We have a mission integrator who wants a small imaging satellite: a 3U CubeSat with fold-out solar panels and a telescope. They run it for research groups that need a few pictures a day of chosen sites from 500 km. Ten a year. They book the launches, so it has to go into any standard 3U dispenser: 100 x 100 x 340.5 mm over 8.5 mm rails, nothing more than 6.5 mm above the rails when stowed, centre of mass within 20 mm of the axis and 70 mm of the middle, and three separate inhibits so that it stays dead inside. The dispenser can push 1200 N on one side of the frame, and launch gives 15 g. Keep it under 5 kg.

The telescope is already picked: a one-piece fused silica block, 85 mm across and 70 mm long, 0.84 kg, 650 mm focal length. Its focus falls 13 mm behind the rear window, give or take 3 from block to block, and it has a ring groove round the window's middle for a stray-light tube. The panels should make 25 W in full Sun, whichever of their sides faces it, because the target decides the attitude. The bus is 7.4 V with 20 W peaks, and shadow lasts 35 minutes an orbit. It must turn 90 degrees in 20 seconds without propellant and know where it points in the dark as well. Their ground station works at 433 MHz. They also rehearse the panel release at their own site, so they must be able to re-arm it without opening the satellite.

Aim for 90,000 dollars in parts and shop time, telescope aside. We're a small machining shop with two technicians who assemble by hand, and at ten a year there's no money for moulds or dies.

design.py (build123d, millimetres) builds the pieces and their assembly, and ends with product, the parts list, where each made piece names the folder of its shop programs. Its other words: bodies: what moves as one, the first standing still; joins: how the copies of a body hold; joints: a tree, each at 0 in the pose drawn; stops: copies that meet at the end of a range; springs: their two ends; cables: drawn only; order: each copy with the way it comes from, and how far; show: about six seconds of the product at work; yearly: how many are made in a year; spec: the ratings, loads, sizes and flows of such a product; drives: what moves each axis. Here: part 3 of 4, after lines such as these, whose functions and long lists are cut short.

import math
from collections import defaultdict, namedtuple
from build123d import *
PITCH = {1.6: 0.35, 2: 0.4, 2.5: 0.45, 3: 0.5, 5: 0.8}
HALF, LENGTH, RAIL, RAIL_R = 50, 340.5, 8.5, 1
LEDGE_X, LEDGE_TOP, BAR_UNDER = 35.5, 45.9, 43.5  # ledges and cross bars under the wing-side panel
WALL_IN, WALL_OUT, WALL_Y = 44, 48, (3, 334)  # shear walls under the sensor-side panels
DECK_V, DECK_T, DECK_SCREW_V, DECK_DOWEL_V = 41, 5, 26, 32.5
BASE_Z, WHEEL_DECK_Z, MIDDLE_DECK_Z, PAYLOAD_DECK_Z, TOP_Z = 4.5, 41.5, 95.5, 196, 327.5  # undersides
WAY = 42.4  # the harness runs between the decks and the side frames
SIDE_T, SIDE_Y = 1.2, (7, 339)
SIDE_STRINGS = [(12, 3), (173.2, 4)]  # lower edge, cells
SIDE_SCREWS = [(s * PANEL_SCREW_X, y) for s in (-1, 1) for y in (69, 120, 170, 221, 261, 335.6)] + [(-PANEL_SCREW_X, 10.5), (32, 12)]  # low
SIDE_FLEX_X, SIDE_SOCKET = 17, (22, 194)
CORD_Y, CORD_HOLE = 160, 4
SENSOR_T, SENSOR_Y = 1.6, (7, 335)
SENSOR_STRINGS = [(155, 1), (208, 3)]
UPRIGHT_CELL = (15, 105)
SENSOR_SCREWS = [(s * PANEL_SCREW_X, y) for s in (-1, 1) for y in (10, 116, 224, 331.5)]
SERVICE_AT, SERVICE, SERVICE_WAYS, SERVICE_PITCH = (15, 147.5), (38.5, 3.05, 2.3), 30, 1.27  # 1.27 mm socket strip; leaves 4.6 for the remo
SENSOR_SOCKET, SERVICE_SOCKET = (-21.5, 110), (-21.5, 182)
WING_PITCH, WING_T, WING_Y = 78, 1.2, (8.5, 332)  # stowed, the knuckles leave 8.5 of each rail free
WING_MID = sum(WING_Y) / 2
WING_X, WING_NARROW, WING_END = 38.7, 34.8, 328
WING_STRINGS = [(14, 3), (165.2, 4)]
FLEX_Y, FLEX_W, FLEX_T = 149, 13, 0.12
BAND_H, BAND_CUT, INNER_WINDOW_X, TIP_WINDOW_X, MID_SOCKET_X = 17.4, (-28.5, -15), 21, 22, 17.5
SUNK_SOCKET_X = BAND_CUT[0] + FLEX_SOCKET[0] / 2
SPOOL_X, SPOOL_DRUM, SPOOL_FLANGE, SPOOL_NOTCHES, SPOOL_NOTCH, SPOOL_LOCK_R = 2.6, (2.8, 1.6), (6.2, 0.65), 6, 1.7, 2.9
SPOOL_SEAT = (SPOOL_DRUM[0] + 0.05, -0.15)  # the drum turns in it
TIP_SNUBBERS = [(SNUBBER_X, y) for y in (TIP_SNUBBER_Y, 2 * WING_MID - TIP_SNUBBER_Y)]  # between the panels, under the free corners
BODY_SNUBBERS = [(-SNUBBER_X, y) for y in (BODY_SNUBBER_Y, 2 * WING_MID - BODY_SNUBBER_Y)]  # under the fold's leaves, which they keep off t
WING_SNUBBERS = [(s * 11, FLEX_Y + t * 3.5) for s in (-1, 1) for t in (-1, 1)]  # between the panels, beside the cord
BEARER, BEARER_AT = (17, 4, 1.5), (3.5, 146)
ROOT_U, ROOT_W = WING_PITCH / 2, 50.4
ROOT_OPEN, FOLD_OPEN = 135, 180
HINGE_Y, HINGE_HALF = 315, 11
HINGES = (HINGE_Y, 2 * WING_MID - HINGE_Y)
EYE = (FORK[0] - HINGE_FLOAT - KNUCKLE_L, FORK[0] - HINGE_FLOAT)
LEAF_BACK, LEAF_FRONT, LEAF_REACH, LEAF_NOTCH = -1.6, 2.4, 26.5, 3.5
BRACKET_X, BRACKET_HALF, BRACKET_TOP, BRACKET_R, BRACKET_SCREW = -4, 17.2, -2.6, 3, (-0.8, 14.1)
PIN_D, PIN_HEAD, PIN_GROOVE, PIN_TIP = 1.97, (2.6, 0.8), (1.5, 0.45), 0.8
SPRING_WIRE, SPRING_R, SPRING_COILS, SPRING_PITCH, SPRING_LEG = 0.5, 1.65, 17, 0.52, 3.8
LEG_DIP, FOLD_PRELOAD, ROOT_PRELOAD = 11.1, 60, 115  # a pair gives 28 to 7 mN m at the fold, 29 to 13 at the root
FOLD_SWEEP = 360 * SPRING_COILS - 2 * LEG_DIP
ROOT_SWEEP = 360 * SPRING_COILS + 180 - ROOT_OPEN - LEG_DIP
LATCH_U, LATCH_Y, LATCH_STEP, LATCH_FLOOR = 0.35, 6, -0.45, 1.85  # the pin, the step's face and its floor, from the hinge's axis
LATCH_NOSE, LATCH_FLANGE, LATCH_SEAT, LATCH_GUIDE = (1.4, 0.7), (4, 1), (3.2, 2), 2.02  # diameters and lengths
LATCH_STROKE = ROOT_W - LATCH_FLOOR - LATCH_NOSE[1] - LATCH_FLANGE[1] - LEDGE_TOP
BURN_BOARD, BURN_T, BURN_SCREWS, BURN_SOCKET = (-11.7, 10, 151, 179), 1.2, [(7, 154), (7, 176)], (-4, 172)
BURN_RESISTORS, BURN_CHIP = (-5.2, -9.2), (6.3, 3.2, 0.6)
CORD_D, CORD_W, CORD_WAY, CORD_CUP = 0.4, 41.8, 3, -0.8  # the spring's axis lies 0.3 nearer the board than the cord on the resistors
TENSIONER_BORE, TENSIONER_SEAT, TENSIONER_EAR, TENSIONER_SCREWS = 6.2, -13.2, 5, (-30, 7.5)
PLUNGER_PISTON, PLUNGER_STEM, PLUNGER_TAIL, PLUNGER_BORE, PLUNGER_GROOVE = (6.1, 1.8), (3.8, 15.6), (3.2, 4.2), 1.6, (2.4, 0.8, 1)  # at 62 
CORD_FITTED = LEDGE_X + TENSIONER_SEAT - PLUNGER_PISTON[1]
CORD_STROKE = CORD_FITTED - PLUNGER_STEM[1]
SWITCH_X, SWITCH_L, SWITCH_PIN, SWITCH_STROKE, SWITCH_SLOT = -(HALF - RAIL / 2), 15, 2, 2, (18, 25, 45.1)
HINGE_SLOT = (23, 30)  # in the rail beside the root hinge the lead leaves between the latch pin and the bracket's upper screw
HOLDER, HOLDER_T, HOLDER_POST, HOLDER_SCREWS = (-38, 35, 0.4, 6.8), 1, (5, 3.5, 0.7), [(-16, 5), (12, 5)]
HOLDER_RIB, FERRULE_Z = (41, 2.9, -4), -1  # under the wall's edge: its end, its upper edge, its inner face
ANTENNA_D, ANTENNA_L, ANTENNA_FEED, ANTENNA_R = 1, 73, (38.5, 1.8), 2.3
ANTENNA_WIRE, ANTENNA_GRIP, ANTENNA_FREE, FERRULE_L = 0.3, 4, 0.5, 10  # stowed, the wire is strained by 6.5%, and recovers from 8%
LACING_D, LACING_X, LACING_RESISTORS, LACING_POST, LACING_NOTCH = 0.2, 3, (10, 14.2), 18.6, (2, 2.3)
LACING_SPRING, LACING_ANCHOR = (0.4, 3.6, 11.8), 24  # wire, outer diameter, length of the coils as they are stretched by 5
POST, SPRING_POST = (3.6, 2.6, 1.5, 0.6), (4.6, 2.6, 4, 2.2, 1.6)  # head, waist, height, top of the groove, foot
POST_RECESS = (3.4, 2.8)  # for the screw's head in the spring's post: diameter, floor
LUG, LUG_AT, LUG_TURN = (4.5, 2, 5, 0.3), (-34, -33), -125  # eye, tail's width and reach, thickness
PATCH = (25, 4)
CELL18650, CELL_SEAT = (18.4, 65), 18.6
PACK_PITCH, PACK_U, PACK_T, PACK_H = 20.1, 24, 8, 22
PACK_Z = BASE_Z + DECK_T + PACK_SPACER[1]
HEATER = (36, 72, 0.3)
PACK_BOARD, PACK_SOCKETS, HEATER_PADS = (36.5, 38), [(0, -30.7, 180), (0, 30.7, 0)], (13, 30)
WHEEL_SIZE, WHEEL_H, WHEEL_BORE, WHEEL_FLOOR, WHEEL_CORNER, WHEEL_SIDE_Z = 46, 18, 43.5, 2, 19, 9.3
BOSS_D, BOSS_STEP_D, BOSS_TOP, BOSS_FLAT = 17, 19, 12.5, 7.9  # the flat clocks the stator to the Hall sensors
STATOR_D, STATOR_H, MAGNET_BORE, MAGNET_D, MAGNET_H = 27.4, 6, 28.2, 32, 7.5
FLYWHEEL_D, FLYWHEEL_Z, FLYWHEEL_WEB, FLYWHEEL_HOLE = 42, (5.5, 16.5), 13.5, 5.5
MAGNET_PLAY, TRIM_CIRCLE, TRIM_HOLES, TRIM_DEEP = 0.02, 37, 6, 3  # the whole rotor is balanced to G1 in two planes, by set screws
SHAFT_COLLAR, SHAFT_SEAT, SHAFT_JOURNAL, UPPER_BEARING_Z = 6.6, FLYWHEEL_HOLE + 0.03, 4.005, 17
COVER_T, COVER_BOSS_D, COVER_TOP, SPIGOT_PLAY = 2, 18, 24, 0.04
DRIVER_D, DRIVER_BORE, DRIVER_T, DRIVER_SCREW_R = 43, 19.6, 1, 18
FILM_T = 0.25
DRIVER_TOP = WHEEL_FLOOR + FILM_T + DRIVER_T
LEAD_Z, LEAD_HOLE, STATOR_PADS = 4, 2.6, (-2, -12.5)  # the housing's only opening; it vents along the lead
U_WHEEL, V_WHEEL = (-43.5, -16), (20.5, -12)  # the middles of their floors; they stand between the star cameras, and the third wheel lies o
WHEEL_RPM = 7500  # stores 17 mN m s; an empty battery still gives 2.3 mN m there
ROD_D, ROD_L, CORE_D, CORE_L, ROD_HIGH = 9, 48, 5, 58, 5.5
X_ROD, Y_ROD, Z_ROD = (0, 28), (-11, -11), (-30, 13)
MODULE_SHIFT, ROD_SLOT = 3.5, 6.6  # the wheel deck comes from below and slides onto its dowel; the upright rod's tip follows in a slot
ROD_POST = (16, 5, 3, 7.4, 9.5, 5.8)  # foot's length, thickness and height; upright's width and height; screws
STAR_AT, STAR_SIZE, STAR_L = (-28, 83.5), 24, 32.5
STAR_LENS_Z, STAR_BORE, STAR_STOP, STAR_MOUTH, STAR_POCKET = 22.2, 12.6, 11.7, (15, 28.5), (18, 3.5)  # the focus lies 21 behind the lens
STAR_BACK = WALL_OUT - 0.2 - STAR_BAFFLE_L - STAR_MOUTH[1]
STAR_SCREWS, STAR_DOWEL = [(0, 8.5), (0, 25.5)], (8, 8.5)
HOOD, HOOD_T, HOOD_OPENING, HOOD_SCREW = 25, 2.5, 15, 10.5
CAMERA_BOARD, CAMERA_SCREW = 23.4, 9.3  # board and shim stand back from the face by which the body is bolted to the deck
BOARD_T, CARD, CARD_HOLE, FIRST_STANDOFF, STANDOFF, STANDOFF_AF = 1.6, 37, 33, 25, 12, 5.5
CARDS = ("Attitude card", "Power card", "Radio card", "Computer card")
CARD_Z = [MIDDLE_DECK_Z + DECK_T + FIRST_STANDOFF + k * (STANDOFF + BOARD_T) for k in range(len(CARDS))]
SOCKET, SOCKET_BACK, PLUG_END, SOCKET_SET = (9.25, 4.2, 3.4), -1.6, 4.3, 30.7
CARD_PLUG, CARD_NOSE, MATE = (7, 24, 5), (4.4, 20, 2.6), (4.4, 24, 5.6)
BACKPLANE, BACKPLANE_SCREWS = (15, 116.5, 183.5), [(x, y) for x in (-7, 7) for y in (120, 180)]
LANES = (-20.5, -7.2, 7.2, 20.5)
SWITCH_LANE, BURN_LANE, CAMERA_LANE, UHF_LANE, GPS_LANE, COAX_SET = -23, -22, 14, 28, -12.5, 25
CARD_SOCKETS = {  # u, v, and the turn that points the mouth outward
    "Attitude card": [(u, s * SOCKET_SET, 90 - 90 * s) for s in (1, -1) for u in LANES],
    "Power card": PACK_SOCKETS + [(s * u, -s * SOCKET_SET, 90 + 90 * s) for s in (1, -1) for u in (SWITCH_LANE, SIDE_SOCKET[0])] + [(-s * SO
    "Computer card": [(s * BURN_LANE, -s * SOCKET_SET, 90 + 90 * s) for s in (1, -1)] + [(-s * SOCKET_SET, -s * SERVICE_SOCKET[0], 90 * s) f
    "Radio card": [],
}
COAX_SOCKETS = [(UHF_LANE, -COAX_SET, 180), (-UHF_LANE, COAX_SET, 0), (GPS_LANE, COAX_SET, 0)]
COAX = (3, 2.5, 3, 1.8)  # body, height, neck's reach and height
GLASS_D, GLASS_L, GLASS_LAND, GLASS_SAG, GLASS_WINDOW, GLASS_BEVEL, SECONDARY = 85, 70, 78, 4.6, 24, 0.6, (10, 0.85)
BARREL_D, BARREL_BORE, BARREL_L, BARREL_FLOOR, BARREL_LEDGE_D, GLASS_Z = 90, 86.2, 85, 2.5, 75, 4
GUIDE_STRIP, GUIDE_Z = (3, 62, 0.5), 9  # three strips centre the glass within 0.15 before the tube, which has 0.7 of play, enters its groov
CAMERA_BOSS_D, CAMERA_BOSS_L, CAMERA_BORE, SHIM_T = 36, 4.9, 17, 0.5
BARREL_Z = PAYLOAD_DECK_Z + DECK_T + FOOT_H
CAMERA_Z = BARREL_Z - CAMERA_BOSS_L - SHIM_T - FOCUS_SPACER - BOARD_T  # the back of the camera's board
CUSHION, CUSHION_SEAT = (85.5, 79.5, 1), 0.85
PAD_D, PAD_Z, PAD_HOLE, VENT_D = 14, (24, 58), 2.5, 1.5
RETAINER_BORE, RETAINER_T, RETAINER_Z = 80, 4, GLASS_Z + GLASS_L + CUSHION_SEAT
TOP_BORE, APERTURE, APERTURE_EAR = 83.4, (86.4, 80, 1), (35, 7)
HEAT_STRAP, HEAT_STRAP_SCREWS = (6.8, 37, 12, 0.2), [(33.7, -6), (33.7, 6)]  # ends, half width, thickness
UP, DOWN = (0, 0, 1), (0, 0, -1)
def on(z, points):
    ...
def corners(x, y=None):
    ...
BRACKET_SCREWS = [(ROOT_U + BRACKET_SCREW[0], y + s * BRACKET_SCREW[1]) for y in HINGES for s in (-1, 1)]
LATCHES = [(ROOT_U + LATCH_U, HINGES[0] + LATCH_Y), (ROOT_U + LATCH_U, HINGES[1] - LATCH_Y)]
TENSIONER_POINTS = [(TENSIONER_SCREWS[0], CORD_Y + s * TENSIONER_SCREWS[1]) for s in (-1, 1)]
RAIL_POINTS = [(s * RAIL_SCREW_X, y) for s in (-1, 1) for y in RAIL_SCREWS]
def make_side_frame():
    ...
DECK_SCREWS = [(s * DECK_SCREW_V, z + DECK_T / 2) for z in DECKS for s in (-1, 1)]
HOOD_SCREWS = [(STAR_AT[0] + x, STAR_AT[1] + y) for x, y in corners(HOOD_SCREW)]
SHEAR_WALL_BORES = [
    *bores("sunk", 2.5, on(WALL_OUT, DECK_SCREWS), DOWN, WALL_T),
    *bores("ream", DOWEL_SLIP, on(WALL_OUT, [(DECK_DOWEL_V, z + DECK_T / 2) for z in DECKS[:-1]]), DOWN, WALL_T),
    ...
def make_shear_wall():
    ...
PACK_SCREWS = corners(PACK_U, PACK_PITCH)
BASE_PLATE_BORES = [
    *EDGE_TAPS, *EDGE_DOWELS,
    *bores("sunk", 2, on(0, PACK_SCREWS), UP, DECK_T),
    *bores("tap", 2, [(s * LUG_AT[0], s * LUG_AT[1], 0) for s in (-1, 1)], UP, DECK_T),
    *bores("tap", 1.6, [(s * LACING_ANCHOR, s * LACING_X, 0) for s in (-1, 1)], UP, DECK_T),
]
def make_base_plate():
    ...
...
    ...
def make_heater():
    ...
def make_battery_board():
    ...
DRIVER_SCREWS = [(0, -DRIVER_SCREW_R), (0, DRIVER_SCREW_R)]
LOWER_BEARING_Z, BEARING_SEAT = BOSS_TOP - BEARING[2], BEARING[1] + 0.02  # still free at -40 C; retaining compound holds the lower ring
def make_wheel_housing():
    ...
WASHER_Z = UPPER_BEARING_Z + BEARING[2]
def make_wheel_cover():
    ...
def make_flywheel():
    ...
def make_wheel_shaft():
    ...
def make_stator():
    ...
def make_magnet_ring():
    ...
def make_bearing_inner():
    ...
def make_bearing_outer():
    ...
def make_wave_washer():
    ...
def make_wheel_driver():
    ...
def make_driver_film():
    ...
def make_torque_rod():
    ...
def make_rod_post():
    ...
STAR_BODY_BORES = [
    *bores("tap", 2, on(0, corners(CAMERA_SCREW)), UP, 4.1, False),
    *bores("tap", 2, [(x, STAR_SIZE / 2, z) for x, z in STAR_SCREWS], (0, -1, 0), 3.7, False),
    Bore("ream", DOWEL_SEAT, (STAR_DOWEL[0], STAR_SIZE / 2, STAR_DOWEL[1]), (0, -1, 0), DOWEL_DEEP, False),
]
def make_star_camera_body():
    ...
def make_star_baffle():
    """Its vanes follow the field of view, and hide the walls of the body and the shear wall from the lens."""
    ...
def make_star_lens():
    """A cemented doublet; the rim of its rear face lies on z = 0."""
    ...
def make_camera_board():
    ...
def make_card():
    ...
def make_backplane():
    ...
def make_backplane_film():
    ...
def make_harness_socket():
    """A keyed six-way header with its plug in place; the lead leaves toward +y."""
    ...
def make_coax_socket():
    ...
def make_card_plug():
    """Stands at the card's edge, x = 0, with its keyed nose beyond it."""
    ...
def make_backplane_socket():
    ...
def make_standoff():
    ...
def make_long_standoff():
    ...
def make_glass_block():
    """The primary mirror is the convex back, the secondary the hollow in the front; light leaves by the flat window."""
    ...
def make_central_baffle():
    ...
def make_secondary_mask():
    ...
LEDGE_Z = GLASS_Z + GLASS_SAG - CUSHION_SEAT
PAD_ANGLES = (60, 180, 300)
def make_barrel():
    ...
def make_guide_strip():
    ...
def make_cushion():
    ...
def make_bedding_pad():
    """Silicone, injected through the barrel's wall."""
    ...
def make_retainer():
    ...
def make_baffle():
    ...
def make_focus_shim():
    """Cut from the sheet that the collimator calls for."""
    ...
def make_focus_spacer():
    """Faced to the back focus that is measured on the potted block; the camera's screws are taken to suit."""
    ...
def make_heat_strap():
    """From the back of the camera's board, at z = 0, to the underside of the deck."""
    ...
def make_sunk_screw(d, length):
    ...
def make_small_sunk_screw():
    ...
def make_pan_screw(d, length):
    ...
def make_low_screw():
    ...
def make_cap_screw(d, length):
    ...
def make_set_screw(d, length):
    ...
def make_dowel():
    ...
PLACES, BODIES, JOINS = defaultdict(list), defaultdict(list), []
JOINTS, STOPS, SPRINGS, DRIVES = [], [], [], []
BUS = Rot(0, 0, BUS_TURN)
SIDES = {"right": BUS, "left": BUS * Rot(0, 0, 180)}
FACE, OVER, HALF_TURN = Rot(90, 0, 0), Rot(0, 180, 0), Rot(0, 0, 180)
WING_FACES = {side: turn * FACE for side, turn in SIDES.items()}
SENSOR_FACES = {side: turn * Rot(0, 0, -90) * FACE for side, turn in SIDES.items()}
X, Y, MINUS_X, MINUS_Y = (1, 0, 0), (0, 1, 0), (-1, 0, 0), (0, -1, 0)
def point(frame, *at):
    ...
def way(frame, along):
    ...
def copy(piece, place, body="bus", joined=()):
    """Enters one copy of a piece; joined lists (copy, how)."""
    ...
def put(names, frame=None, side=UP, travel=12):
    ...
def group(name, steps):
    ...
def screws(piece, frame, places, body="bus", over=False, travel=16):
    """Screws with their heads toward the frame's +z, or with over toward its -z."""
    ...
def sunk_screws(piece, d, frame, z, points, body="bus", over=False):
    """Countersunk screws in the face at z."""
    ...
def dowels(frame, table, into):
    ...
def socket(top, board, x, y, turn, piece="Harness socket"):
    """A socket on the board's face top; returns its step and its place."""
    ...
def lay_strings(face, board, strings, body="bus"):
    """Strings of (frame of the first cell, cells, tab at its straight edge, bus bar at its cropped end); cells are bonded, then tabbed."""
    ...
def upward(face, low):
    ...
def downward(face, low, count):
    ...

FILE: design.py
def build_battery():
    frame = BUS * Pos(0, 0, BASE_Z)
    plate = copy("Base plate", frame)
    middle = BUS * Pos(0, 0, PACK_Z + PACK_H / 2)
    spacers = [copy("Pack spacer", frame * Pos(*at)) for at in on(DECK_T, PACK_SCREWS)]
    along_u = Rot(0, 90, 0) * Rot(0, 0, 90)
    holders = [copy("Cell holder", middle * Pos(s * PACK_U - PACK_T / 2) * along_u) for s in (-1, 1)]
    cells = [copy("Battery cell", middle * Pos(0, v) * Rot(0, math.copysign(90, v), 0) * Pos(0, 0, -CELL18650[1] / 2), joined=[(h, "glue") for h in holders]) for v in PACK_V]
    straps = {s: [copy("Cell strap", middle * Pos(s * CELL18650[1] / 2, t * PACK_PITCH) * Rot(0, 0, 90 - 90 * s) * along_u, joined=[(c, "weld") for c, v in zip(cells, PACK_V) if v * t > 0]) for t in (-1, 1)] for s in (-1, 1)}
    heater = copy("Heater", middle * Pos(0, 0, CELL18650[0] / 2), joined=[(c, "glue") for c in cells])
    seat = middle * Pos(0, 0, PACK_H / 2)
    board = copy("Battery board", seat, joined=[(s, "solder") for s in straps[-1] + straps[1]])
    top = seat * Pos(0, 0, BOARD_T)
    patch = copy("Patch antenna", frame, joined=[(plate, "glue")])
    lugs = [turn * Pos(*LUG_AT, BASE_Z - LUG[3]) * Rot(0, 0, LUG_TURN) for turn in SIDES.values()]
    return [put(plate), *dowels(frame, BASE_PLATE_BORES, plate), put(spacers, BUS), put(holders, BUS, UP, 25), sunk_screws("Sunk screw M2x10", 2, frame, 0, PACK_SCREWS, over=True), put(cells, BUS, MINUS_X, 70),
            put(straps[-1], BUS, MINUS_X), put(straps[1], BUS, X), put(heater, BUS), put(board, BUS), screws("Pan screw M2x5", top, on(0, PACK_SCREWS)),
            *[socket(top, board, *at)[0] for at in PACK_SOCKETS], put(patch, BUS, DOWN),
            put([copy("Solder lug", lug) for lug in lugs], BUS, DOWN), *[screws("Pan screw M2x5", lug, [(0, 0, 0)], over=True) for lug in lugs]]


def build_wheel(name, frame):
    at = lambda z: frame * Pos(0, 0, z)
    housing = copy("Wheel housing", frame)
    film, driver = copy("Driver film", at(WHEEL_FLOOR)), copy("Wheel driver", at(WHEEL_FLOOR + FILM_T))
    stator = copy("Stator", at(BOSS_TOP - STATOR_H), joined=[(housing, "glue")])
    shaft = copy("Wheel shaft", frame, name)
    flywheel = copy("Flywheel", frame, name, [(shaft, "press")])
    magnets = copy("Magnet ring", at(FLYWHEEL_WEB - MAGNET_H), name, [(flywheel, "glue")])
    lower = [copy("Bearing inner ring", at(LOWER_BEARING_Z), name, [(shaft, "press")]), copy("Bearing outer ring", at(LOWER_BEARING_Z), joined=[(housing, "glue")])]
    upper = [copy("Bearing inner ring", at(UPPER_BEARING_Z), name, [(shaft, "press")]), copy("Bearing outer ring", at(UPPER_BEARING_Z))]
    JOINTS.append({"name": name, "type": "hinge", "on": "bus", "moves": name, "at": point(frame, 0, 0, FLYWHEEL_WEB), "axis": way(frame, UP)})
    DRIVES.append({"joint": name, "by": [stator, magnets], "rated": 0.002, "peak": 0.005, "speed": WHEEL_RPM * 6, "brake": False})
    trims = [screws("Trim screw", frame, [(s * TRIM_CIRCLE / 2, 0, z)], name, s < 0, 6) for s, z in zip((-1, 1), FLYWHEEL_Z)]  # as many as the balancing calls for
    rotor = group(f"{name} rotor", [put(flywheel), put(shaft, frame, DOWN, 16), put(magnets, frame, DOWN), put(lower, frame, DOWN), put(upper, frame), *trims])
    return group(name, [put(housing), put(film, frame, UP, 20), put(driver, frame, UP, 20), screws("Pan screw M1.6x3", frame, on(DRIVER_TOP, DRIVER_SCREWS), travel=20), put(stator, frame, UP, 14),
                        rotor, put(f"@{name} rotor", frame, UP, 16), put(copy("Wave washer", at(WASHER_Z)), frame), put(copy("Wheel cover", frame), frame),
                        screws("Cap screw M2x5", frame, on(WHEEL_H + COVER_T, corners(WHEEL_CORNER)))])


def build_camera_board(seat):
    """The sensor faces the seat's +z, the socket sits on the back."""
    board = copy("Camera board", seat * Pos(0, 0, -BOARD_T))
    return [put(board, seat, DOWN), socket(seat * Pos(0, 0, -BOARD_T) * OVER, board, 0, 0, 180)[0]]


WHEEL_TOP = WHEEL_DECK_Z + DECK_T
WHEELS = {
    "wheel u": BUS * Plane((*U_WHEEL, WHEEL_TOP + WHEEL_SIZE / 2), x_dir=Y, z_dir=X).location,
    "wheel v": BUS * Plane((*V_WHEEL, WHEEL_TOP + WHEEL_SIZE / 2), x_dir=MINUS_X, z_dir=Y).location,
    "wheel z": BUS * Pos(0, 0, MIDDLE_DECK_Z + DECK_T) * Rot(0, 0, -90),
}
ROD_Z = WHEEL_TOP + ROD_HIGH


def build_star_camera(side):
    frame = SENSOR_FACES[side] * Pos(*STAR_AT, STAR_BACK)
    body, seat = copy("Star camera body", frame), frame * Pos(0, 0, -SHIM_T)
    lens = copy("Star lens", frame * Pos(0, 0, STAR_LENS_Z), joined=[(body, "glue")])
    baffle = copy("Star baffle", frame * Pos(0, 0, STAR_MOUTH[1]), joined=[(body, "glue")])
    return group(f"{side} star camera", [put(body), put(lens, frame), put(baffle, frame), *dowels(frame, STAR_BODY_BORES, body), put(copy("Focus shim", seat), frame, DOWN),
                                         *build_camera_board(seat * Rot(0, 0, -90)), screws("Pan screw M2x5", seat, on(-BOARD_T, corners(CAMERA_SCREW)), over=True)])


def build_card_stack():
    steps = []
    for k, (card, z) in enumerate(zip(CARDS, CARD_Z)):
        seat, (piece, length) = BUS * Pos(0, 0, z), ("Standoff", STANDOFF) if k else ("Long standoff", FIRST_STANDOFF)
        top, board = seat * Pos(0, 0, BOARD_T), copy(card, seat)
        parts = [socket(top, board, *at)[0] for at in CARD_SOCKETS[card]] + [socket(top, board, CARD, 0, 0, "Card plug")[0]]
        parts += [socket(top, board, *at, "Coax socket")[0] for at in COAX_SOCKETS if card == "Radio card"]
        steps += [put([copy(piece, seat * Pos(u, v, -length)) for u, v in corners(CARD_HOLE)], BUS, UP, 20),
                  group(card, [put(board), put([name for step in parts for name in step["put"]], BUS)]), put(f"@{card}", BUS)]
    return steps + [screws("Pan screw M3x6", top, on(0, corners(CARD_HOLE)))]


def build_wheel_module():
    low = BUS * Pos(0, 0, WHEEL_DECK_Z)
    lower = copy("Wheel deck", low)
    steps = [put(lower), *dowels(low, WHEEL_DECK_BORES, lower)]
    for name, centre, axis, posts in (("rod u", X_ROD, X, ROD_POSTS[:2]), ("rod v", Y_ROD, Y, ROD_POSTS[2:])):
        rod = copy("Torque rod", BUS * Plane((*centre, ROD_Z), z_dir=axis).location)
        ends = [copy("Rod post", low * Pos(u, v, DECK_T) * Rot(0, 0, turn), joined=[(rod, "glue")]) for u, v, turn in posts]
        steps += [group(name, [put(rod), put(ends[0], BUS, [-v for v in axis]), put(ends[1], BUS, axis)]), put(f"@{name}", BUS)]
    steps.append(screws("Cap screw M2x6", low, on(DECK_T + ROD_POST[2], ROD_SCREWS)))
    for name in ("wheel u", "wheel v"):
        steps += [build_wheel(name, WHEELS[name]), put(f"@{name}", BUS, UP, 50)]
    return steps + [screws("Cap screw M2.5x10", low, on(0, UPRIGHT_WHEEL_SCREWS), over=True), put(copy("Torque rod", BUS * Pos(*Z_ROD, WHEEL_TOP + ROD_L / 2), joined=[(lower, "glue")]), BUS, UP, 55)]


def build_avionics():
    high = BUS * Pos(0, 0, MIDDLE_DECK_Z)
    upper = copy("Middle deck", high)
    top = [put(upper), *dowels(high, MIDDLE_DECK_BORES, upper), build_wheel("wheel z", WHEELS["wheel z"]), put("@wheel z", BUS), sunk_screws("Sunk screw M2x8", 2, high, 0, FLAT_WHEEL_SCREWS, over=True)]
    for side in SIDES:
        top += [build_star_camera(side), put(f"@{side} star camera", BUS, DOWN, 30)]
    return top + [screws("Cap screw M2x8", high, on(DECK_T, over_star_cameras(STAR_SCREWS))), *build_card_stack()]

def build_telescope():
    frame, seat, back = BUS * Pos(0, 0, BARREL_Z), BUS * Pos(0, 0, PAYLOAD_DECK_Z), BUS * Pos(0, 0, CAMERA_Z)
    at = lambda z: frame * Pos(0, 0, z)
    plate, barrel, glass = copy("Payload deck", seat), copy("Barrel", frame), copy("Glass block", at(GLASS_Z))
    squeeze, chord = (CUSHION[2] - CUSHION_SEAT) / 2, math.sqrt(BARREL_BORE ** 2 - GUIDE_STRIP[0] ** 2) / 2
    pads = [copy("Bedding pad", at(z) * Rot(0, 0, a), joined=[(glass, "glue"), (barrel, "glue")]) for a in PAD_ANGLES for z in PAD_Z]
    guides = [copy("Guide strip", at(GUIDE_Z) * Rot(0, 0, a) * Pos(0, chord) * FACE, joined=[(barrel, "glue")]) for a in PAD_ANGLES]
    steps = [put(barrel), put(copy("Central baffle", frame, joined=[(barrel, "glue")]), BUS, UP, 85), put(copy("Cushion", at(LEDGE_Z - squeeze)), BUS, UP, 80), put(guides, BUS, UP, 80), put(glass, BUS, UP, 85),
             put(copy("Secondary mask", at(GLASS_Z + GLASS_L), joined=[(glass, "glue")]), BUS, UP, 15), put(copy("Cushion", at(GLASS_Z + GLASS_L - squeeze)), BUS, UP, 15),
             put(copy("Retainer", at(RETAINER_Z)), BUS, UP, 15), {"put": pads, "in_place": "poured"}, put(copy("Baffle", at(RETAINER_Z + RETAINER_T)), BUS),
             put(plate, BUS, DOWN), *dowels(seat, PAYLOAD_DECK_BORES, plate), screws("Cap screw M3x12", seat, on(0, FEET), over=True),
             put(copy("Focus shim", at(-CAMERA_BOSS_L - SHIM_T)), BUS, DOWN), put(copy("Focus spacer", back * Pos(0, 0, BOARD_T)), BUS, DOWN), *build_camera_board(back * Pos(0, 0, BOARD_T)), put(copy("Heat strap", back), BUS, DOWN)]
    heads = on(0, corners(CAMERA_SCREW)[:2]) + on(-HEAT_STRAP[3], corners(CAMERA_SCREW)[2:])
    return steps + [screws("Cap screw M2x10", back, heads, over=True), screws("Cap screw M2x5", seat, on(-HEAT_STRAP[3], HEAT_STRAP_SCREWS), over=True)]


def build_shear_wall(side):
    face = SENSOR_FACES[side]
    wall = copy("Shear wall", face)
    steps = [put(wall), *dowels(face, SHEAR_WALL_BORES, wall)]
    if side == "left":
        film = face * Pos(0, 0, WALL_IN) * OVER
        seat = film * Pos(0, 0, FILM_T)
        board, top = copy("Backplane", seat), seat * Pos(0, 0, BOARD_T)
        steps += [put(copy("Backplane film", film), film), put(board, seat), *[socket(top, board, 0, z + BOARD_T + CARD_PLUG[2] / 2, 0, "Backplane socket")[0] for z in CARD_Z], screws("Pan screw M2x5", top, on(0, BACKPLANE_SCREWS))]
    return steps


def deck_screws(side, rows):
    return sunk_screws("Sunk screw M2.5x8", 2.5, SENSOR_FACES[side], WALL_OUT, rows)


ROOT_LATCHES, SIDE_FRAMES, BODY_FLEX_SOCKETS = {}, {}, {}


def build_side_frame(side):
    face = WING_FACES[side]
    frame = SIDE_FRAMES[side] = copy("Side frame", face)
    brackets = [copy("Root bracket", face * Pos(ROOT_U, y, ROOT_W)) for y in HINGES]
    steps = [put(frame), put(brackets, face), sunk_screws("Sunk screw M2x6", 2, face, ROOT_W + BRACKET_TOP, BRACKET_SCREWS)]
    ROOT_LATCHES[side] = []
    for end, at in zip(("upper", "lower"), LATCHES):
        name, nose, seat = f"{side} {end} latch", face * Pos(*at, ROOT_W - LATCH_FLOOR), face * Pos(*at, LEDGE_TOP - LATCH_SEAT[1])
        spring, pin = copy("Latch spring", seat), copy("Latch pin", nose, name)
        JOINTS.append({"name": name, "type": "slide", "on": "bus", "moves": name, "at": point(nose, 0, 0, 0), "axis": way(nose, DOWN), "range": [0, round(LATCH_STROKE, 2)]})
        SPRINGS.append({"copy": spring, "from": ["bus", point(seat, 0, 0, 0)], "to": [name, point(nose, 0, 0, LATCH_SHOULDER)]})
        STOPS.append({"joint": name, "at": round(LATCH_STROKE, 2), "between": [pin, frame]})
        ROOT_LATCHES[side].append((name, pin))
        steps += [put(spring, face), put(pin, face), put(copy("E-clip", nose * Pos(0, 0, LATCH_NECK - PIN_GROOVE[1] + 0.025), name), face, MINUS_X, 6)]
    feet = [("separation", SWITCH_X)] + ([("third separation", -SWITCH_X)] if side == "right" else [])
    for switch, x in feet:
        name, foot = f"{side} {switch} plunger", face * Pos(x, 0, -SWITCH_X) * Rot(-90, 0, 0)
        JOINTS.append({"name": name, "type": "slide", "on": "bus", "moves": name, "at": point(foot, 0, 0, 0), "axis": list(DOWN), "range": [0, SWITCH_STROKE], "lifted": True})
        steps.append(put([copy("Switch body", foot, joined=[(frame, "glue")]), copy("Switch plunger", foot, name)], BUS, DOWN, 20))
    seat = face * Pos(0, 0, BAR_UNDER) * OVER
    board, top = copy("Burn board", seat), seat * Pos(0, 0, BURN_T)
    knives = [copy("Burn resistor", top * Pos(-x, CORD_Y) * Rot(0, 0, 90), joined=[(board, "solder")]) for x in BURN_RESISTORS]
    return steps + [put(board, seat), put(knives, top), socket(top, board, -BURN_SOCKET[0], BURN_SOCKET[1], -90)[0], screws("Pan screw M1.6x3", top, [(-x, y, 0) for x, y in BURN_SCREWS]),
                    put(copy("Cord eyelet", top * Pos(0, CORD_Y), joined=[(board, "glue")]), top), *build_tensioner(side, frame)]


def build_tensioner(side, frame):
    face, name, stroke = WING_FACES[side], f"{side} cord plunger", round(CORD_STROKE, 2)
    axis = face * Pos(0, CORD_Y, CORD_W)
    rest = axis * Pos(-LEDGE_X) * Rot(0, 90, 0)
    seat = rest * Pos(0, 0, PLUNGER_PISTON[1])
    housing, spring, plunger = copy("Tensioner housing", axis), copy("Cord spring", seat), copy("Cord plunger", rest, name)
    JOINTS.append({"name": name, "type": "slide", "on": "bus", "moves": name, "at": point(rest, 0, 0, 0), "axis": way(rest, UP), "range": [0, stroke]})
    SPRINGS.append({"copy": spring, "from": [name, point(seat, 0, 0, 0)], "to": ["bus", point(seat, 0, 0, CORD_FITTED)]})
    STOPS.extend([{"joint": name, "at": 0, "between": [plunger, frame]}, {"joint": name, "at": stroke, "between": [plunger, housing]}])
    unit = group(f"{side} tensioner", [put(housing), put(spring, face, MINUS_X, 25), put(plunger, face, MINUS_X, 25)])
    return [unit, put(f"@{side} tensioner", face, DOWN), sunk_screws("Sunk screw M2x6", 2, face, LEDGE_TOP, TENSIONER_POINTS)]


def build_wing_side_panel(side):
    seat = WING_FACES[side] * Pos(0, 0, LEDGE_TOP)
    board, face = copy("Wing-side panel", seat), seat * Pos(0, 0, SIDE_T)
    strings = [(downward(face, low, count), count, tab, False) for (low, count), tab in zip(SIDE_STRINGS, ("Long tab", "Top tab"))]
    flex = BODY_FLEX_SOCKETS[side] = copy("Flex socket", face * Pos(SIDE_FLEX_X, FLEX_Y), joined=[(board, "solder")])
    pads = [copy(piece, face * Pos(*at), joined=[(board, "glue")]) for piece, places in (("Body snubber", BODY_SNUBBERS), ("Bearer", [BEARER_AT])) for at in places]
    steps = [put(board), socket(seat * OVER, board, -SIDE_SOCKET[0], SIDE_SOCKET[1], 180)[0], put([flex, *pads], face), *lay_strings(face, board, strings)]
    return [group(f"{side} wing-side panel", steps), put(f"@{side} wing-side panel", face), screws("Low screw", face, on(0, SIDE_SCREWS))]


def build_antenna(side, seat):
    (x, y), root, knee = ANTENNA_FEED, f"{side} antenna root", f"{side} antenna knee"
    holder = copy("Antenna holder", seat)
    ferrule = copy("Antenna ferrule", seat * Pos(x, y, FERRULE_Z - FERRULE_L), joined=[(holder, "glue")])
    rods = [copy("Antenna", seat * Pos(ANTENNA_START, y + 2 * k * ANTENNA_R, ANTENNA_Z) * Rot(0, -90, 0), body) for k, body in enumerate((root, knee))]
    bend = seat * Pos(ANTENNA_KNEE, y + ANTENNA_R, ANTENNA_Z)
    wires = [copy("Antenna root", seat, joined=[(ferrule, "crimp"), (rods[0], "crimp")]), copy("Antenna knee", bend, root, [(rod, "crimp") for rod in rods])]
    JOINTS.append({"name": root, "type": "hinge", "on": "bus", "moves": root, "at": point(seat, x, y, ANTENNA_Z), "axis": way(seat, Y), "range": [0, 90], "flexes": wires[0]})
    JOINTS.append({"name": knee, "type": "hinge", "on": root, "moves": knee, "at": point(bend, 0, 0, 0), "axis": way(seat, UP), "range": [0, 180], "after": {root: 90}, "flexes": wires[1]})
    whip = group(f"{side} whip", [put(wires[0]), put(ferrule, seat, DOWN), put(rods[0], seat, MINUS_X), put(wires[1], seat, MINUS_X), put(rods[1], seat, X)])
    start, anchor = seat * Pos(LACING_X, LACING_POST, SENSOR_T), SIDES[side] * Pos(-LACING_ANCHOR, -LACING_X, BASE_Z) * OVER
    posts = [copy("Cord post", start), copy("Spring post", anchor)]
    spring = copy("Lacing spring", anchor * Pos(0, 0, LACING_DROP))  # its eye is captive in the groove
    return [put(holder, seat), sunk_screws("Sunk screw M1.6x4", 1.6, seat, HOLDER_T, HOLDER_SCREWS), whip, put(f"@{side} whip", seat, UP, 16),
            put(posts[0], start), screws("Pan screw M1.6x6", start, [(0, 0, POST[2])]), put(posts[1], anchor), screws("Pan screw M1.6x6", anchor, [(0, 0, POST_RECESS[1])]), {"put": [spring], "in_place": "opened"}]


def build_sensor_side_panel(side):
    seat = SENSOR_FACES[side] * Pos(0, 0, WALL_OUT)
    board, face = copy("Sensor-side panel", seat), seat * Pos(0, 0, SENSOR_T)
    strings = [(downward(face, low, count), count, tab, False) for (low, count), tab in zip(SENSOR_STRINGS, ("Long tab", "Top tab"))]
    strings.append((face * Pos(*UPRIGHT_CELL) * Rot(0, 0, -90), 1, "Long tab", False))
    steps = [put(board), *[socket(seat * OVER, board, -x, y, turn)[0] for (x, y), turn in ((SENSOR_SOCKET, 0), (SERVICE_SOCKET, 180))],
             socket(face, board, *SERVICE_AT, 0, "Service connector")[0], *[socket(face, board, LACING_X, y, 0, "Burn resistor")[0] for y in LACING_RESISTORS], *lay_strings(face, board, strings)]
    return [group(f"{side} sensor-side panel", steps), put(f"@{side} sensor-side panel", face), screws("Pan screw M1.6x5", face, on(0, SENSOR_SCREWS)),
            put(copy("Hood", face * Pos(*STAR_AT)), face), screws("Pan screw M1.6x8", face, on(HOOD_T, HOOD_SCREWS)), *build_antenna(side, seat)]


def build_leaf(piece, place, body, pin_z, board):
    """A leaf with its bushes, slid onto the board's corner up to its edge; returns its name and its steps. The bond cures with one ground rod through both hinges of the line."""
    leaf = copy(piece, place, body, [(board, "glue")])
    if piece == "Fork leaf":
        return leaf, [put(leaf, place, X, 30)]
    ends = [put(copy("Bush", place * Pos(0, y1, pin_z) * FACE, body, [(leaf, "press")]), place, side, 7.5) for (_, y1), side in zip(pair(EYE), (Y, MINUS_Y))]
    return leaf, [group(leaf, [put(leaf), *ends]), put(f"@{leaf}", place, MINUS_X, 30)]


def build_wing_panel(frame, body, tip, leaves):
    front, back = frame * Pos(0, 0, WING_T / 2), frame * OVER * Pos(0, 0, WING_T / 2)
    board = copy("Outer wing board" if tip else "Inner wing board", frame * Pos(0, 0, -WING_T / 2), body)
    sockets = [copy("Sunken flex socket", back * Pos(-SUNK_SOCKET_X, FLEX_Y) if tip else front * Pos(SUNK_SOCKET_X, FLEX_Y) * HALF_TURN, body, [(board, "solder")])]
    steps = [put(board), put(sockets[0], back if tip else front)]
    if tip:
        spool = front * Pos(SPOOL_X, CORD_Y, SPOOL_SEAT[1])
        steps += [put(copy("Cleat", front * Pos(0, CORD_Y), body, [(board, "glue")]), front), put(copy("Cord spool", spool, body), front),
                  sunk_screws("Sunk screw M1.6x4", 1.6, spool, SPOOL_H, [(0, 0)], body), screws("Lock screw", spool, [(SPOOL_LOCK_R, 0, SPOOL_H)], body),
                  put([copy("Tip snubber", back * Pos(-x, y), body, [(board, "glue")]) for x, y in TIP_SNUBBERS], back)]
    else:
        sockets.append(copy("Flex socket", back * Pos(-MID_SOCKET_X, FLEX_Y) * HALF_TURN, body, [(board, "solder")]))
        steps.append(put([sockets[1], *[copy("Wing snubber", back * Pos(*at), body, [(board, "glue")]) for at in WING_SNUBBERS]], back))
    (low, below), (high, above) = WING_STRINGS
    for face in (front, back):
        steps += lay_strings(face, board, [(downward(face, low, below), below, "Short tab", True), (upward(face, high), above, "Short tab", True)], body)
    for edge in (frame, frame * OVER):
        steps.append(put(copy("Stiffener", edge * Pos(-WING_X, WING_MID), body, [(board, "glue")]), edge, MINUS_X))
    names = []
    for piece, place, pin_z in leaves:
        name, more = build_leaf(piece, place, body, pin_z, board)
        names.append(name)
        steps += more
    steps.append(sunk_screws("Leaf screw", 1.6, frame, LEAF_BACK, leaf_holes(-1) + ([] if tip else leaf_holes(1)), body, over=True))
    return group(body, steps), names, sockets


def build_hinge_line(wing, x, z, bodies, holders, spring, sweep, heading, spring_side):
    """Springs, pins and clips of one hinge line; the springs run from the first of bodies to the second."""
    steps = []
    for y, turn, holder in zip(HINGES, (Pos(), HALF_TURN), holders):
        coil = wing * Pos(x, y, z) * Rot(-90, 0, 0) * Rot(0, 0, heading - 90)
        name = copy(spring, coil, holder)
        tips = [[body, point(coil, *(at + along * SPRING_LEG))] for body, (at, along) in zip(bodies, spring_legs(sweep))]
        SPRINGS.append({"copy": name, "from": tips[0], "to": tips[1]})
        pin = wing * Pos(x, y, z) * turn * Pos(0, HINGE_HALF) * Rot(-90, 0, 0)
        clip = pin * Pos(0, 0, PIN_NECK - PIN_GROOVE[1] + 0.025) * Rot(0, 0, 90 * spring_side[2] * -1)
        steps += [put(name, wing, spring_side), put(copy("Hinge pin", pin, holder), pin, UP, 32), put(copy("E-clip", clip, holder), clip, MINUS_X, 6)]
    return steps


def build_wing(side):
    wing = WING_FACES[side] * Pos(ROOT_U, 0, ROOT_W) * Rot(0, ROOT_OPEN - 180, 0)
    inner, outer, root, fold = f"{side} inner panel", f"{side} outer panel", f"{side} root", f"{side} fold"
    upper, lower = wing * Pos(WING_PITCH, HINGES[0]), wing * Pos(WING_PITCH, HINGES[1]) * HALF_TURN
    roots = [(piece, wing * Pos(0, y), 0) for piece, y in zip(("Upper root leaf", "Lower root leaf"), HINGES)]
    first, near, (root_socket, mid_socket) = build_wing_panel(wing * Pos(WING_PITCH / 2), inner, False, roots + [("Fork leaf", upper, LEAF_BACK), ("Eye leaf", lower, LEAF_BACK)])
    second, far, (end_socket,) = build_wing_panel(wing * Pos(1.5 * WING_PITCH), outer, True, [("Eye leaf", upper, LEAF_BACK), ("Fork leaf", lower, LEAF_BACK)])
    folding = build_hinge_line(wing, WING_PITCH, LEAF_BACK, (inner, outer), (inner, outer), "Fold spring", FOLD_SWEEP, LEG_DIP, DOWN)
    hanging = build_hinge_line(wing, 0, 0, (inner, "bus"), ("bus", "bus"), "Root spring", ROOT_SWEEP, 180, UP)
    jumpers = [copy("Fold jumper", wing * Pos(WING_PITCH, FLEX_Y), inner, [(mid_socket, "glue"), (end_socket, "glue")]),
               copy("Root jumper", wing * Pos(0, FLEX_Y), "bus", [(BODY_FLEX_SOCKETS[side], "glue"), (root_socket, "glue")])]  # locked in their sockets with adhesive
    released = {name: round(LATCH_STROKE, 2) for name, _ in ROOT_LATCHES[side]}
    JOINTS.append({"name": root, "type": "hinge", "on": "bus", "moves": inner, "at": point(wing, 0, WING_MID, 0), "axis": list(UP), "range": [-ROOT_OPEN, 0], "after": {**released, fold: FOLD_OPEN / 2}, "flexes": jumpers[1]})
    JOINTS.append({"name": fold, "type": "hinge", "on": inner, "moves": outer, "at": point(wing, WING_PITCH, WING_MID, LEAF_BACK), "axis": list(UP), "range": [0, FOLD_OPEN], "after": {**released, root: -ROOT_OPEN / 2}, "flexes": jumpers[0]})
    STOPS.extend([{"joint": root, "at": 0, "between": [near[0], SIDE_FRAMES[side]]}, {"joint": fold, "at": 0, "between": [near[2], far[0]]}, {"joint": fold, "at": FOLD_OPEN, "between": [near[2], far[0]]}])
    STOPS.extend({"joint": name, "at": 0, "between": [pin, leaf]} for (name, pin), leaf in zip(ROOT_LATCHES[side], near))
    whole = group(f"{side} wing", [first, put(f"@{inner}"), second, put(f"@{outer}", wing, X), *folding, put(jumpers[0], wing, DOWN)])
    return [whole, put(f"@{side} wing", WING_FACES[side], UP, 20), *hanging, put(jumpers[1], wing, UP, 20)]


ORDER = [*build_shear_wall("left")]
for module, steps in (("avionics", build_avionics()), ("telescope", build_telescope())):
    ORDER += [group(module, steps), put(f"@{module}", BUS, MINUS_X, 20)]
ORDER += [group("wheels", build_wheel_module()), {"put": ["@wheels"], "path": [point(BUS, -MODULE_SHIFT, 0, 0), [0, 0, -60]]}, group("battery", build_battery()), put("@battery", BUS, MINUS_X, 20)]
ORDER += [deck_screws("left", DECK_SCREWS[:-2]), group("second wall", build_shear_wall("right")), put("@second wall", BUS, MINUS_X), deck_screws("right", DECK_SCREWS[:-2])]
LID = BUS * Pos(0, 0, TOP_Z)
ORDER += [put(copy("Top plate", LID), BUS), *[deck_screws(side, DECK_SCREWS[-2:]) for side in SIDES],
          put(copy("Aperture ring", LID * Pos(0, 0, DECK_T)), BUS), screws("Pan screw M2x5", LID, on(DECK_T + APERTURE[2], corners(APERTURE_EAR[0])))]
for side, face in WING_FACES.items():
    ORDER += [group(f"{side} side frame", build_side_frame(side)), put(f"@{side} side frame", face, UP, 15), sunk_screws("Sunk screw M2x12", 2, face, HALF, RAIL_POINTS)]
for side in SIDES:
    ORDER += build_wing_side_panel(side) + build_sensor_side_panel(side)
for side in SIDES:
    ORDER += build_wing(side)


# ======== Harness

def cable(d, colour, frame, route):
    """A lead through corners, bent at three times its diameter."""
    corner, through = [Vector(*p) for p in route], []
    legs = [(b - a).normalized() for a, b in zip(corner, corner[1:])]
    spots = [(corner[0], legs[0])]
    for at, before, after in zip(corner[1:], legs, legs[1:]):
        reach = 3.2 * d * math.tan(math.radians(before.get_angle(after)) / 2)
        spots += [(at - before * reach, before), (at + after * reach, after)]
    for at, along in spots + [(corner[-1], legs[-1])]:
        through.append(["bus", point(frame, *at), way(frame, tuple(along))])
    return {"d": d, "finish": f"{colour} plastic", "through": through}


def card_top(card):
    return CARD_Z[CARDS.index(card)] + BOARD_T


def into(card, u, s=-1):
    """The last corners of a lead: along the gap beside the decks on side s, and into a socket of the card."""
    z = card_top(card) + SOCKET[2] / 2
    return [(u, s * WAY, z), (u, s * (SOCKET_SET + PLUG_END), z)]


def into_radio(u, s):
    z = card_top("Radio card") + COAX[3]
    return [(u, s * WAY, z), (u, s * (COAX_SET + COAX[2]), z)]


def harness():
    lead, panel_lead, core, mouth = 1.3, 1.8, 1, SOCKET[2] / 2  # six cores of AWG 34 and of AWG 30; one of AWG 26
    wheel_z, flat_z, pack_z = WHEEL_TOP + WHEEL_SIZE / 2, MIDDLE_DECK_Z + DECK_T + LEAD_Z, PACK_Z + PACK_H + BOARD_T + mouth
    pad, patch_z, camera_z, rod_z = DRIVER_D / 2 - 2, BASE_Z - PATCH[1] + 1, CAMERA_Z - mouth, wheel_z - 6
    u_lead, v_lead, across = U_WHEEL[0] + LEAD_Z, V_WHEEL[1] + LEAD_Z, 33
    runs = [
        ("white", [(u_lead, U_WHEEL[1] + pad, wheel_z), (u_lead, across, wheel_z), (LANES[0], across, wheel_z), (LANES[0], WAY, wheel_z), *into("Attitude card", LANES[0], 1)]),
        ("white", [(V_WHEEL[0] - pad, v_lead, wheel_z), (LANES[1], v_lead, wheel_z), (LANES[1], -WAY, wheel_z), *into("Attitude card", LANES[1])]),
        ("white", [(0, -pad, flat_z), (0, -across, flat_z), (LANES[3], -across, flat_z), (LANES[3], -WAY, flat_z), *into("Attitude card", LANES[3])]),
        ("yellow", [(LANES[2], X_ROD[1] + ROD_D / 2, ROD_Z), (LANES[2], WAY, ROD_Z), *into("Attitude card", LANES[2], 1)]),
        ("yellow", [(Y_ROD[0] + ROD_D / 2, -X_ROD[1], ROD_Z), (LANES[2], -X_ROD[1], ROD_Z), (LANES[2], -WAY, ROD_Z), *into("Attitude card", LANES[2])]),
        ("yellow", [(Z_ROD[0] + ROD_D / 2, Z_ROD[1], rod_z), (LANES[1], Z_ROD[1], rod_z), (LANES[1], WAY, rod_z), *into("Attitude card", LANES[1], 1)]),
        ("grey", [(0, -PLUG_END, camera_z), (0, -22, camera_z), (CAMERA_LANE, -22, camera_z), (CAMERA_LANE, -WAY, camera_z), *into("Computer card", CAMERA_LANE)]),
        ("#b5835a", [(-PATCH[0] / 2 + 3, PATCH[0] / 2, patch_z), (-PATCH[0] / 2 + 3, 20, patch_z), (GPS_LANE, 30, patch_z), (GPS_LANE, WAY, patch_z), *into_radio(GPS_LANE, 1)]),
    ]
    leads = [cable(lead, colour, BUS, route) for colour, route in runs]
    heater_z = PACK_Z + (PACK_H + CELL18650[0]) / 2 + HEATER[2]
    leads.append(cable(0.6, "red", BUS, [(*HEATER_PADS, heater_z), (*HEATER_PADS, PACK_Z + PACK_H)]))
    leads += [cable(0.8, "red", frame, [(*STATOR_PADS, BOSS_TOP - STATOR_H), (*STATOR_PADS, DRIVER_TOP)]) for frame in WHEELS.values()]
    chip, low, round_rod = BURN_CHIP[1] / 2, ANTENNA_FEED[1], (ANTENNA_D + LACING_D) / 2 + 0.02
    on_knife, on_chip = BAR_UNDER - BURN_T - BURN_CHIP[2] - CORD_D / 2, SENSOR_T + BURN_CHIP[2] + LACING_D / 2
    cord = [(PLUNGER_END - LEDGE_X, CORD_W), (TENSIONER_SEAT - CORD_STROKE, CORD_W), (BURN_RESISTORS[1] - chip, on_knife), (BURN_RESISTORS[0], on_knife)]
    lacing = [(BASE_Z - LACING_DROP, LACING_ANCHOR + LACING_REACH - WALL_OUT), (low - round_rod - 0.1, ANTENNA_Z + round_rod), (LACING_RESISTORS[0] - chip, on_chip), (LACING_RESISTORS[1] + chip + 0.1, on_chip),
              (LACING_POST - POST[1] / 2, SENSOR_T + POST[3] / 2)]
    leads += [cable(LACING_D, "white", face, [(LACING_X, y, WALL_OUT + z) for y, z in lacing]) for face in SENSOR_FACES.values()]  # polyethylene; holds the whip until one of its resistors melts it
    leads += [cable(CORD_D, "white", face, [(x, CORD_Y, w) for x, w in cord]) for face in WING_FACES.values()]
    for turn in SIDES.values():
        power_z, computer_z, switch_w, switch_y = card_top("Power card") + mouth, card_top("Computer card") + mouth, SWITCH_SLOT[2] - 0.7, sum(SWITCH_SLOT[:2]) / 2
        side_w, sensor_u, sensor_v, burn_w = LEDGE_TOP - mouth, mouth - WALL_OUT, -SENSOR_SOCKET[0], BAR_UNDER - BURN_T - mouth
        feed_u, feed_v, under, star_u = FERRULE_L - FERRULE_Z - WALL_OUT, -ANTENNA_FEED[0], BASE_Z - 1, SHIM_T + BOARD_T + mouth - STAR_BACK
        tail = Vector(*LUG_AT) + Vector(LUG[2] - 1, 0).rotate(Axis.Z, LUG_TURN)
        for k, colour in enumerate(("red", "red", "white", "white", "black", "black")):  # the battery's cores lie side by side
            u = (2.5 - k) * 1.25
            leads.append(cable(core, colour, turn, [(u, -SOCKET_SET - PLUG_END, pack_z), (u, -WAY, pack_z), *into("Power card", u)]))
        leads += [
            cable(lead, "grey", turn, [(star_u, -STAR_AT[0] + PLUG_END, STAR_AT[1]), (star_u, WAY, STAR_AT[1]), (LANES[3], WAY, MIDDLE_DECK_Z), *into("Attitude card", LANES[3], 1)]),
            cable(1, "black", turn, [(SWITCH_X, -switch_w, SWITCH_L), (SWITCH_X, -switch_w, switch_y), (SWITCH_LANE, -WAY, switch_y), *into("Power card", SWITCH_LANE)]),
            cable(panel_lead, "red", turn, [(SIDE_SOCKET[0], -side_w, SIDE_SOCKET[1] - PLUG_END), (SIDE_SOCKET[0], -side_w, SIDE_SOCKET[1] - 6), (SIDE_SOCKET[0], -WAY, SIDE_SOCKET[1] - 13), *into("Power card", SIDE_SOCKET[0])]),
            cable(lead, "red", turn, [(sensor_u, sensor_v, SENSOR_SOCKET[1] + PLUG_END), (sensor_u, sensor_v, power_z), (-SOCKET_SET - PLUG_END, sensor_v, power_z)]),
            cable(lead, "black", turn, [(sensor_u, sensor_v, SERVICE_SOCKET[1] - PLUG_END), (sensor_u, sensor_v, computer_z), (-SOCKET_SET - PLUG_END, sensor_v, computer_z)]),
            cable(lead, "black", turn, [(BURN_SOCKET[0] - PLUG_END, -burn_w, BURN_SOCKET[1]), (BURN_LANE, -burn_w, computer_z), into("Computer card", BURN_LANE)[-1]]),
            cable(1.1, "#b5835a", turn, [(feed_u, feed_v, low), (-32, feed_v, low), (-22, -26, under), (20, -26, under), (UHF_LANE, -33, low), (UHF_LANE, -WAY, low), *into_radio(UHF_LANE, -1)]),
            cable(0.5, "grey", turn, [(tail.X, feed_v, low), (tail.X, tail.Y, BASE_Z - LUG[3])]),  # the braid's tail
        ]
    third_u, third_y = SWITCH_LANE + 1.25, sum(HINGE_SLOT) / 2  # the third switch shares the plug of the right frame's other one
    leads.append(cable(core, "black", BUS, [(-SWITCH_X, -switch_w, SWITCH_L), (-SWITCH_X, -switch_w, third_y), (third_u, -WAY, third_y), *into("Power card", third_u)]))
    return leads


def copies(piece, shape):
    return [place * shape for place in PLACES[piece]]


if __name__ == "__main__":
    assembly = Compound(children=[
        *copies("Side frame", make_side_frame()),  # Side frame
        *copies("Shear wall", make_shear_wall()),  # Shear wall
        *copies("Base plate", make_base_plate()),  # Base plate
        *copies("Wheel deck", make_wheel_deck()),  # Wheel deck
        *copies("Middle deck", make_middle_deck()),  # Middle deck
        *copies("Payload deck", make_payload_deck()),  # Payload deck
        *copies("Top plate", make_top_plate()),  # Top plate
        *copies("Aperture ring", make_aperture_ring()),  # Aperture ring
        *copies("Wing-side panel", make_wing_side_panel()),  # Wing-side panel
        *copies("Sensor-side panel", make_sensor_side_panel()),  # Sensor-side panel
        *copies("Inner wing board", make_inner_wing_board()),  # Inner wing board
        *copies("Outer wing board", make_outer_wing_board()),  # Outer wing board
        *copies("Bus bar", make_bus_bar()),  # Bus bar
        *copies("Stiffener", make_stiffener()),  # Stiffener
        *copies("Cleat", make_cleat()),  # Cleat
        *copies("Cord spool", make_cord_spool()),  # Cord spool
        *copies("Wing snubber", make_wing_snubber()),  # Wing snubber
        *copies("Body snubber", make_body_snubber()),  # Body snubber
        *copies("Tip snubber", make_tip_snubber()),  # Tip snubber
        *copies("Bearer", make_bearer()),  # Bearer
        *copies("Hood", make_hood()),  # Hood
        *copies("Eye leaf", make_eye_leaf()),  # Eye leaf

        *copies("Fork leaf", make_fork_leaf()),  # Fork leaf
        *copies("Upper root leaf", make_upper_root_leaf()),  # Upper root leaf
        *copies("Lower root leaf", make_lower_root_leaf()),  # Lower root leaf
        *copies("Root bracket", make_root_bracket()),  # Root bracket
        *copies("Hinge pin", make_hinge_pin()),  # Hinge pin
        *copies("Fold spring", make_fold_spring()),  # Fold spring
        *copies("Root spring", make_root_spring()),  # Root spring
        *copies("Latch pin", make_latch_pin()),  # Latch pin
        *copies("Latch spring", make_latch_spring()),  # Latch spring
        *copies("Burn board", make_burn_board()),  # Burn board
        *copies("Tensioner housing", make_tensioner_housing()),  # Tensioner housing
        *copies("Cord plunger", make_cord_plunger()),  # Cord plunger
        *copies("Cord spring", make_cord_spring()),  # Cord spring
        *copies("Cord post", make_cord_post()),  # Cord post
        *copies("Spring post", make_spring_post()),  # Spring post
        *copies("Antenna holder", make_antenna_holder()),  # Antenna holder
        *copies("Antenna", make_antenna()),  # Antenna
        *copies("Antenna ferrule", make_antenna_ferrule()),  # Antenna ferrule
        *copies("Cell holder", make_cell_holder()),  # Cell holder
        *copies("Cell strap", make_cell_strap()),  # Cell strap
        *copies("Battery board", make_battery_board()),  # Battery board
        *copies("Wheel housing", make_wheel_housing()),  # Wheel housing
        *copies("Wheel cover", make_wheel_cover()),  # Wheel cover
        *copies("Flywheel", make_flywheel()),  # Flywheel
        *copies("Wheel shaft", make_wheel_shaft()),  # Wheel shaft
        *copies("Wheel driver", make_wheel_driver()),  # Wheel driver
        *copies("Driver film", make_driver_film()),  # Driver film
        *copies("Rod post", make_rod_post()),  # Rod post
        *copies("Star camera body", make_star_camera_body()),  # Star camera body
        *copies("Star baffle", make_star_baffle()),  # Star baffle
        *copies("Camera board", make_camera_board()),  # Camera board
        *copies("Attitude card", make_card()),  # Attitude card
        *copies("Power card", make_card()),  # Power card
        *copies("Computer card", make_card()),  # Computer card
        *copies("Radio card", make_card()),  # Radio card
        *copies("Backplane", make_backplane()),  # Backplane
        *copies("Backplane film", make_backplane_film()),  # Backplane film
        *copies("Barrel", make_barrel()),  # Barrel
        *copies("Retainer", make_retainer()),  # Retainer
        *copies("Baffle", make_baffle()),  # Baffle
        *copies("Central baffle", make_central_baffle()),  # Central baffle
        *copies("Secondary mask", make_secondary_mask()),  # Secondary mask
        *copies("Cushion", make_cushion()),  # Cushion
        *copies("Guide strip", make_guide_strip()),  # Guide strip
        *copies("Focus shim", make_focus_shim()),  # Focus shim
        *copies("Focus spacer", make_focus_spacer()),  # Focus spacer
        *copies("Heat strap", make_heat_strap()),  # Heat strap
        *copies("Solar cell", make_solar_cell()),  # Solar cell
        *copies("Interconnect", make_interconnect()),  # Interconnect
        *copies("Short tab", make_short_tab()),  # Short tab
        *copies("Top tab", make_top_tab()),  # Top tab
        *copies("Long tab", make_long_tab()),  # Long tab
        *copies("Flex socket", make_flex_socket()),  # Flex socket
        *copies("Sunken flex socket", make_sunken_flex_socket()),  # Sunken flex socket
        *copies("Root jumper", make_root_jumper()),  # Root jumper
        *copies("Fold jumper", make_fold_jumper()),  # Fold jumper
        *copies("Service connector", make_service_connector()),  # Service connector
        *copies("Harness socket", make_harness_socket()),  # Harness socket
        *copies("Coax socket", make_coax_socket()),  # Coax socket
        *copies("Card plug", make_card_plug()),  # Card plug
        *copies("Backplane socket", make_backplane_socket()),  # Backplane socket
        *copies("Bush", make_bush()),  # Bush
        *copies("Lacing spring", make_lacing_spring()),  # Lacing spring
        *copies("Cord eyelet", make_cord_eyelet()),  # Cord eyelet
        *copies("Antenna root", make_antenna_root()),  # Antenna root
        *copies("Antenna knee", make_antenna_knee()),  # Antenna knee
        *copies("Solder lug", make_solder_lug()),  # Solder lug
        *copies("Pack spacer", make_pack_spacer()),  # Pack spacer
        *copies("Switch body", make_switch_body()),  # Switch body
        *copies("Switch plunger", make_switch_plunger()),  # Switch plunger
        *copies("Burn resistor", make_burn_resistor()),  # Burn resistor
        *copies("Patch antenna", make_patch_antenna()),  # Patch antenna
        *copies("Battery cell", make_battery_cell()),  # Battery cell
        *copies("Heater", make_heater()),  # Heater
        *copies("Stator", make_stator()),  # Stator
        *copies("Magnet ring", make_magnet_ring()),  # Magnet ring
        *copies("Bearing inner ring", make_bearing_inner()),  # Bearing inner ring
        *copies("Bearing outer ring", make_bearing_outer()),  # Bearing outer ring
        *copies("Wave washer", make_wave_washer()),  # Wave washer
        *copies("Torque rod", make_torque_rod()),  # Torque rod
        *copies("Star lens", make_star_lens()),  # Star lens
        *copies("Glass block", make_glass_block()),  # Glass block
        *copies("Bedding pad", make_bedding_pad()),  # Bedding pad
        *copies("Standoff", make_standoff()),  # Standoff
        *copies("Long standoff", make_long_standoff()),  # Long standoff
        *copies("Dowel", make_dowel()),  # Dowel
        *copies("E-clip", make_e_clip()),  # E-clip
        *copies("Trim screw", make_set_screw(2, 2)),  # Trim screw
        *copies("Lock screw", make_set_screw(1.6, 4)),  # Lock screw
        *copies("Leaf screw", make_small_sunk_screw()),  # Leaf screw
        *copies("Low screw", make_low_screw()),  # Low screw
        *copies("Sunk screw M1.6x4", make_small_sunk_screw()),  # Sunk screw M1.6x4
        *copies("Sunk screw M2x6", make_sunk_screw(2, 6)),  # Sunk screw M2x6
        *copies("Sunk screw M2x8", make_sunk_screw(2, 8)),  # Sunk screw M2x8
        *copies("Sunk screw M2x10", make_sunk_screw(2, 10)),  # Sunk screw M2x10
        *copies("Sunk screw M2x12", make_sunk_screw(2, 12)),  # Sunk screw M2x12
        *copies("Sunk screw M2.5x8", make_sunk_screw(2.5, 8)),  # Sunk screw M2.5x8
        *copies("Pan screw M1.6x3", make_pan_screw(1.6, 3)),  # Pan screw M1.6x3
        *copies("Pan screw M1.6x5", make_pan_screw(1.6, 5)),  # Pan screw M1.6x5
        *copies("Pan screw M1.6x6", make_pan_screw(1.6, 6)),  # Pan screw M1.6x6
        *copies("Pan screw M1.6x8", make_pan_screw(1.6, 8)),  # Pan screw M1.6x8
        *copies("Pan screw M2x5", make_pan_screw(2, 5)),  # Pan screw M2x5
        *copies("Pan screw M3x6", make_pan_screw(3, 6)),  # Pan screw M3x6
        *copies("Cap screw M2x5", make_cap_screw(2, 5)),  # Cap screw M2x5
        *copies("Cap screw M2x6", make_cap_screw(2, 6)),  # Cap screw M2x6
        *copies("Cap screw M2x8", make_cap_screw(2, 8)),  # Cap screw M2x8
        *copies("Cap screw M2x10", make_cap_screw(2, 10)),  # Cap screw M2x10
        *copies("Cap screw M2.5x10", make_cap_screw(2.5, 10)),  # Cap screw M2.5x10
        *copies("Cap screw M3x12", make_cap_screw(3, 12)),  # Cap screw M3x12
    ])


def made(folder, material, finish, **more):
    return {"folder": folder, "material": material, "finish": finish, **more}


def bought(name, material, finish, grams, **more):
    return {"bought": name, "material": material, "finish": finish, "grams": grams, **more}


def wings(root, fold):
    return {f"{side} {joint}": angle for side in SIDES for joint, angle in (("root", root), ("fold", fold))}


def latches(lift):
    return {name: round(lift, 2) for side in SIDES for name, _ in ROOT_LATCHES[side]}


def cords(drawn):
    return {f"{side} cord plunger": drawn for side in SIDES}


def whips(joint, angle):
    return {f"{side} antenna {joint}": angle for side in SIDES}


def thread(male, d, z0, z1, pitch=None):
    return {"male": male, "d": d, "pitch": pitch or PITCH[d], "from": [0, 0, z0], "to": [0, 0, z1]}


HARD, PLAIN, STAINLESS, HARDENED, SPRING = "aluminium 7075-T6", "aluminium 6061-T6", "stainless steel 303", "stainless steel 420", "stainless spring steel 301"
BLACK, BARE, BLUE, GREEN = "black anodised", "aluminium", "#1b2c74 plastic", "#1c6b3a plastic"
MOTOR = "frameless brushless outrunner motor 32 x 7.5, 7.4 V 2 W, 12 poles, 7 mN m/A, 3 ohm, keyed bore"
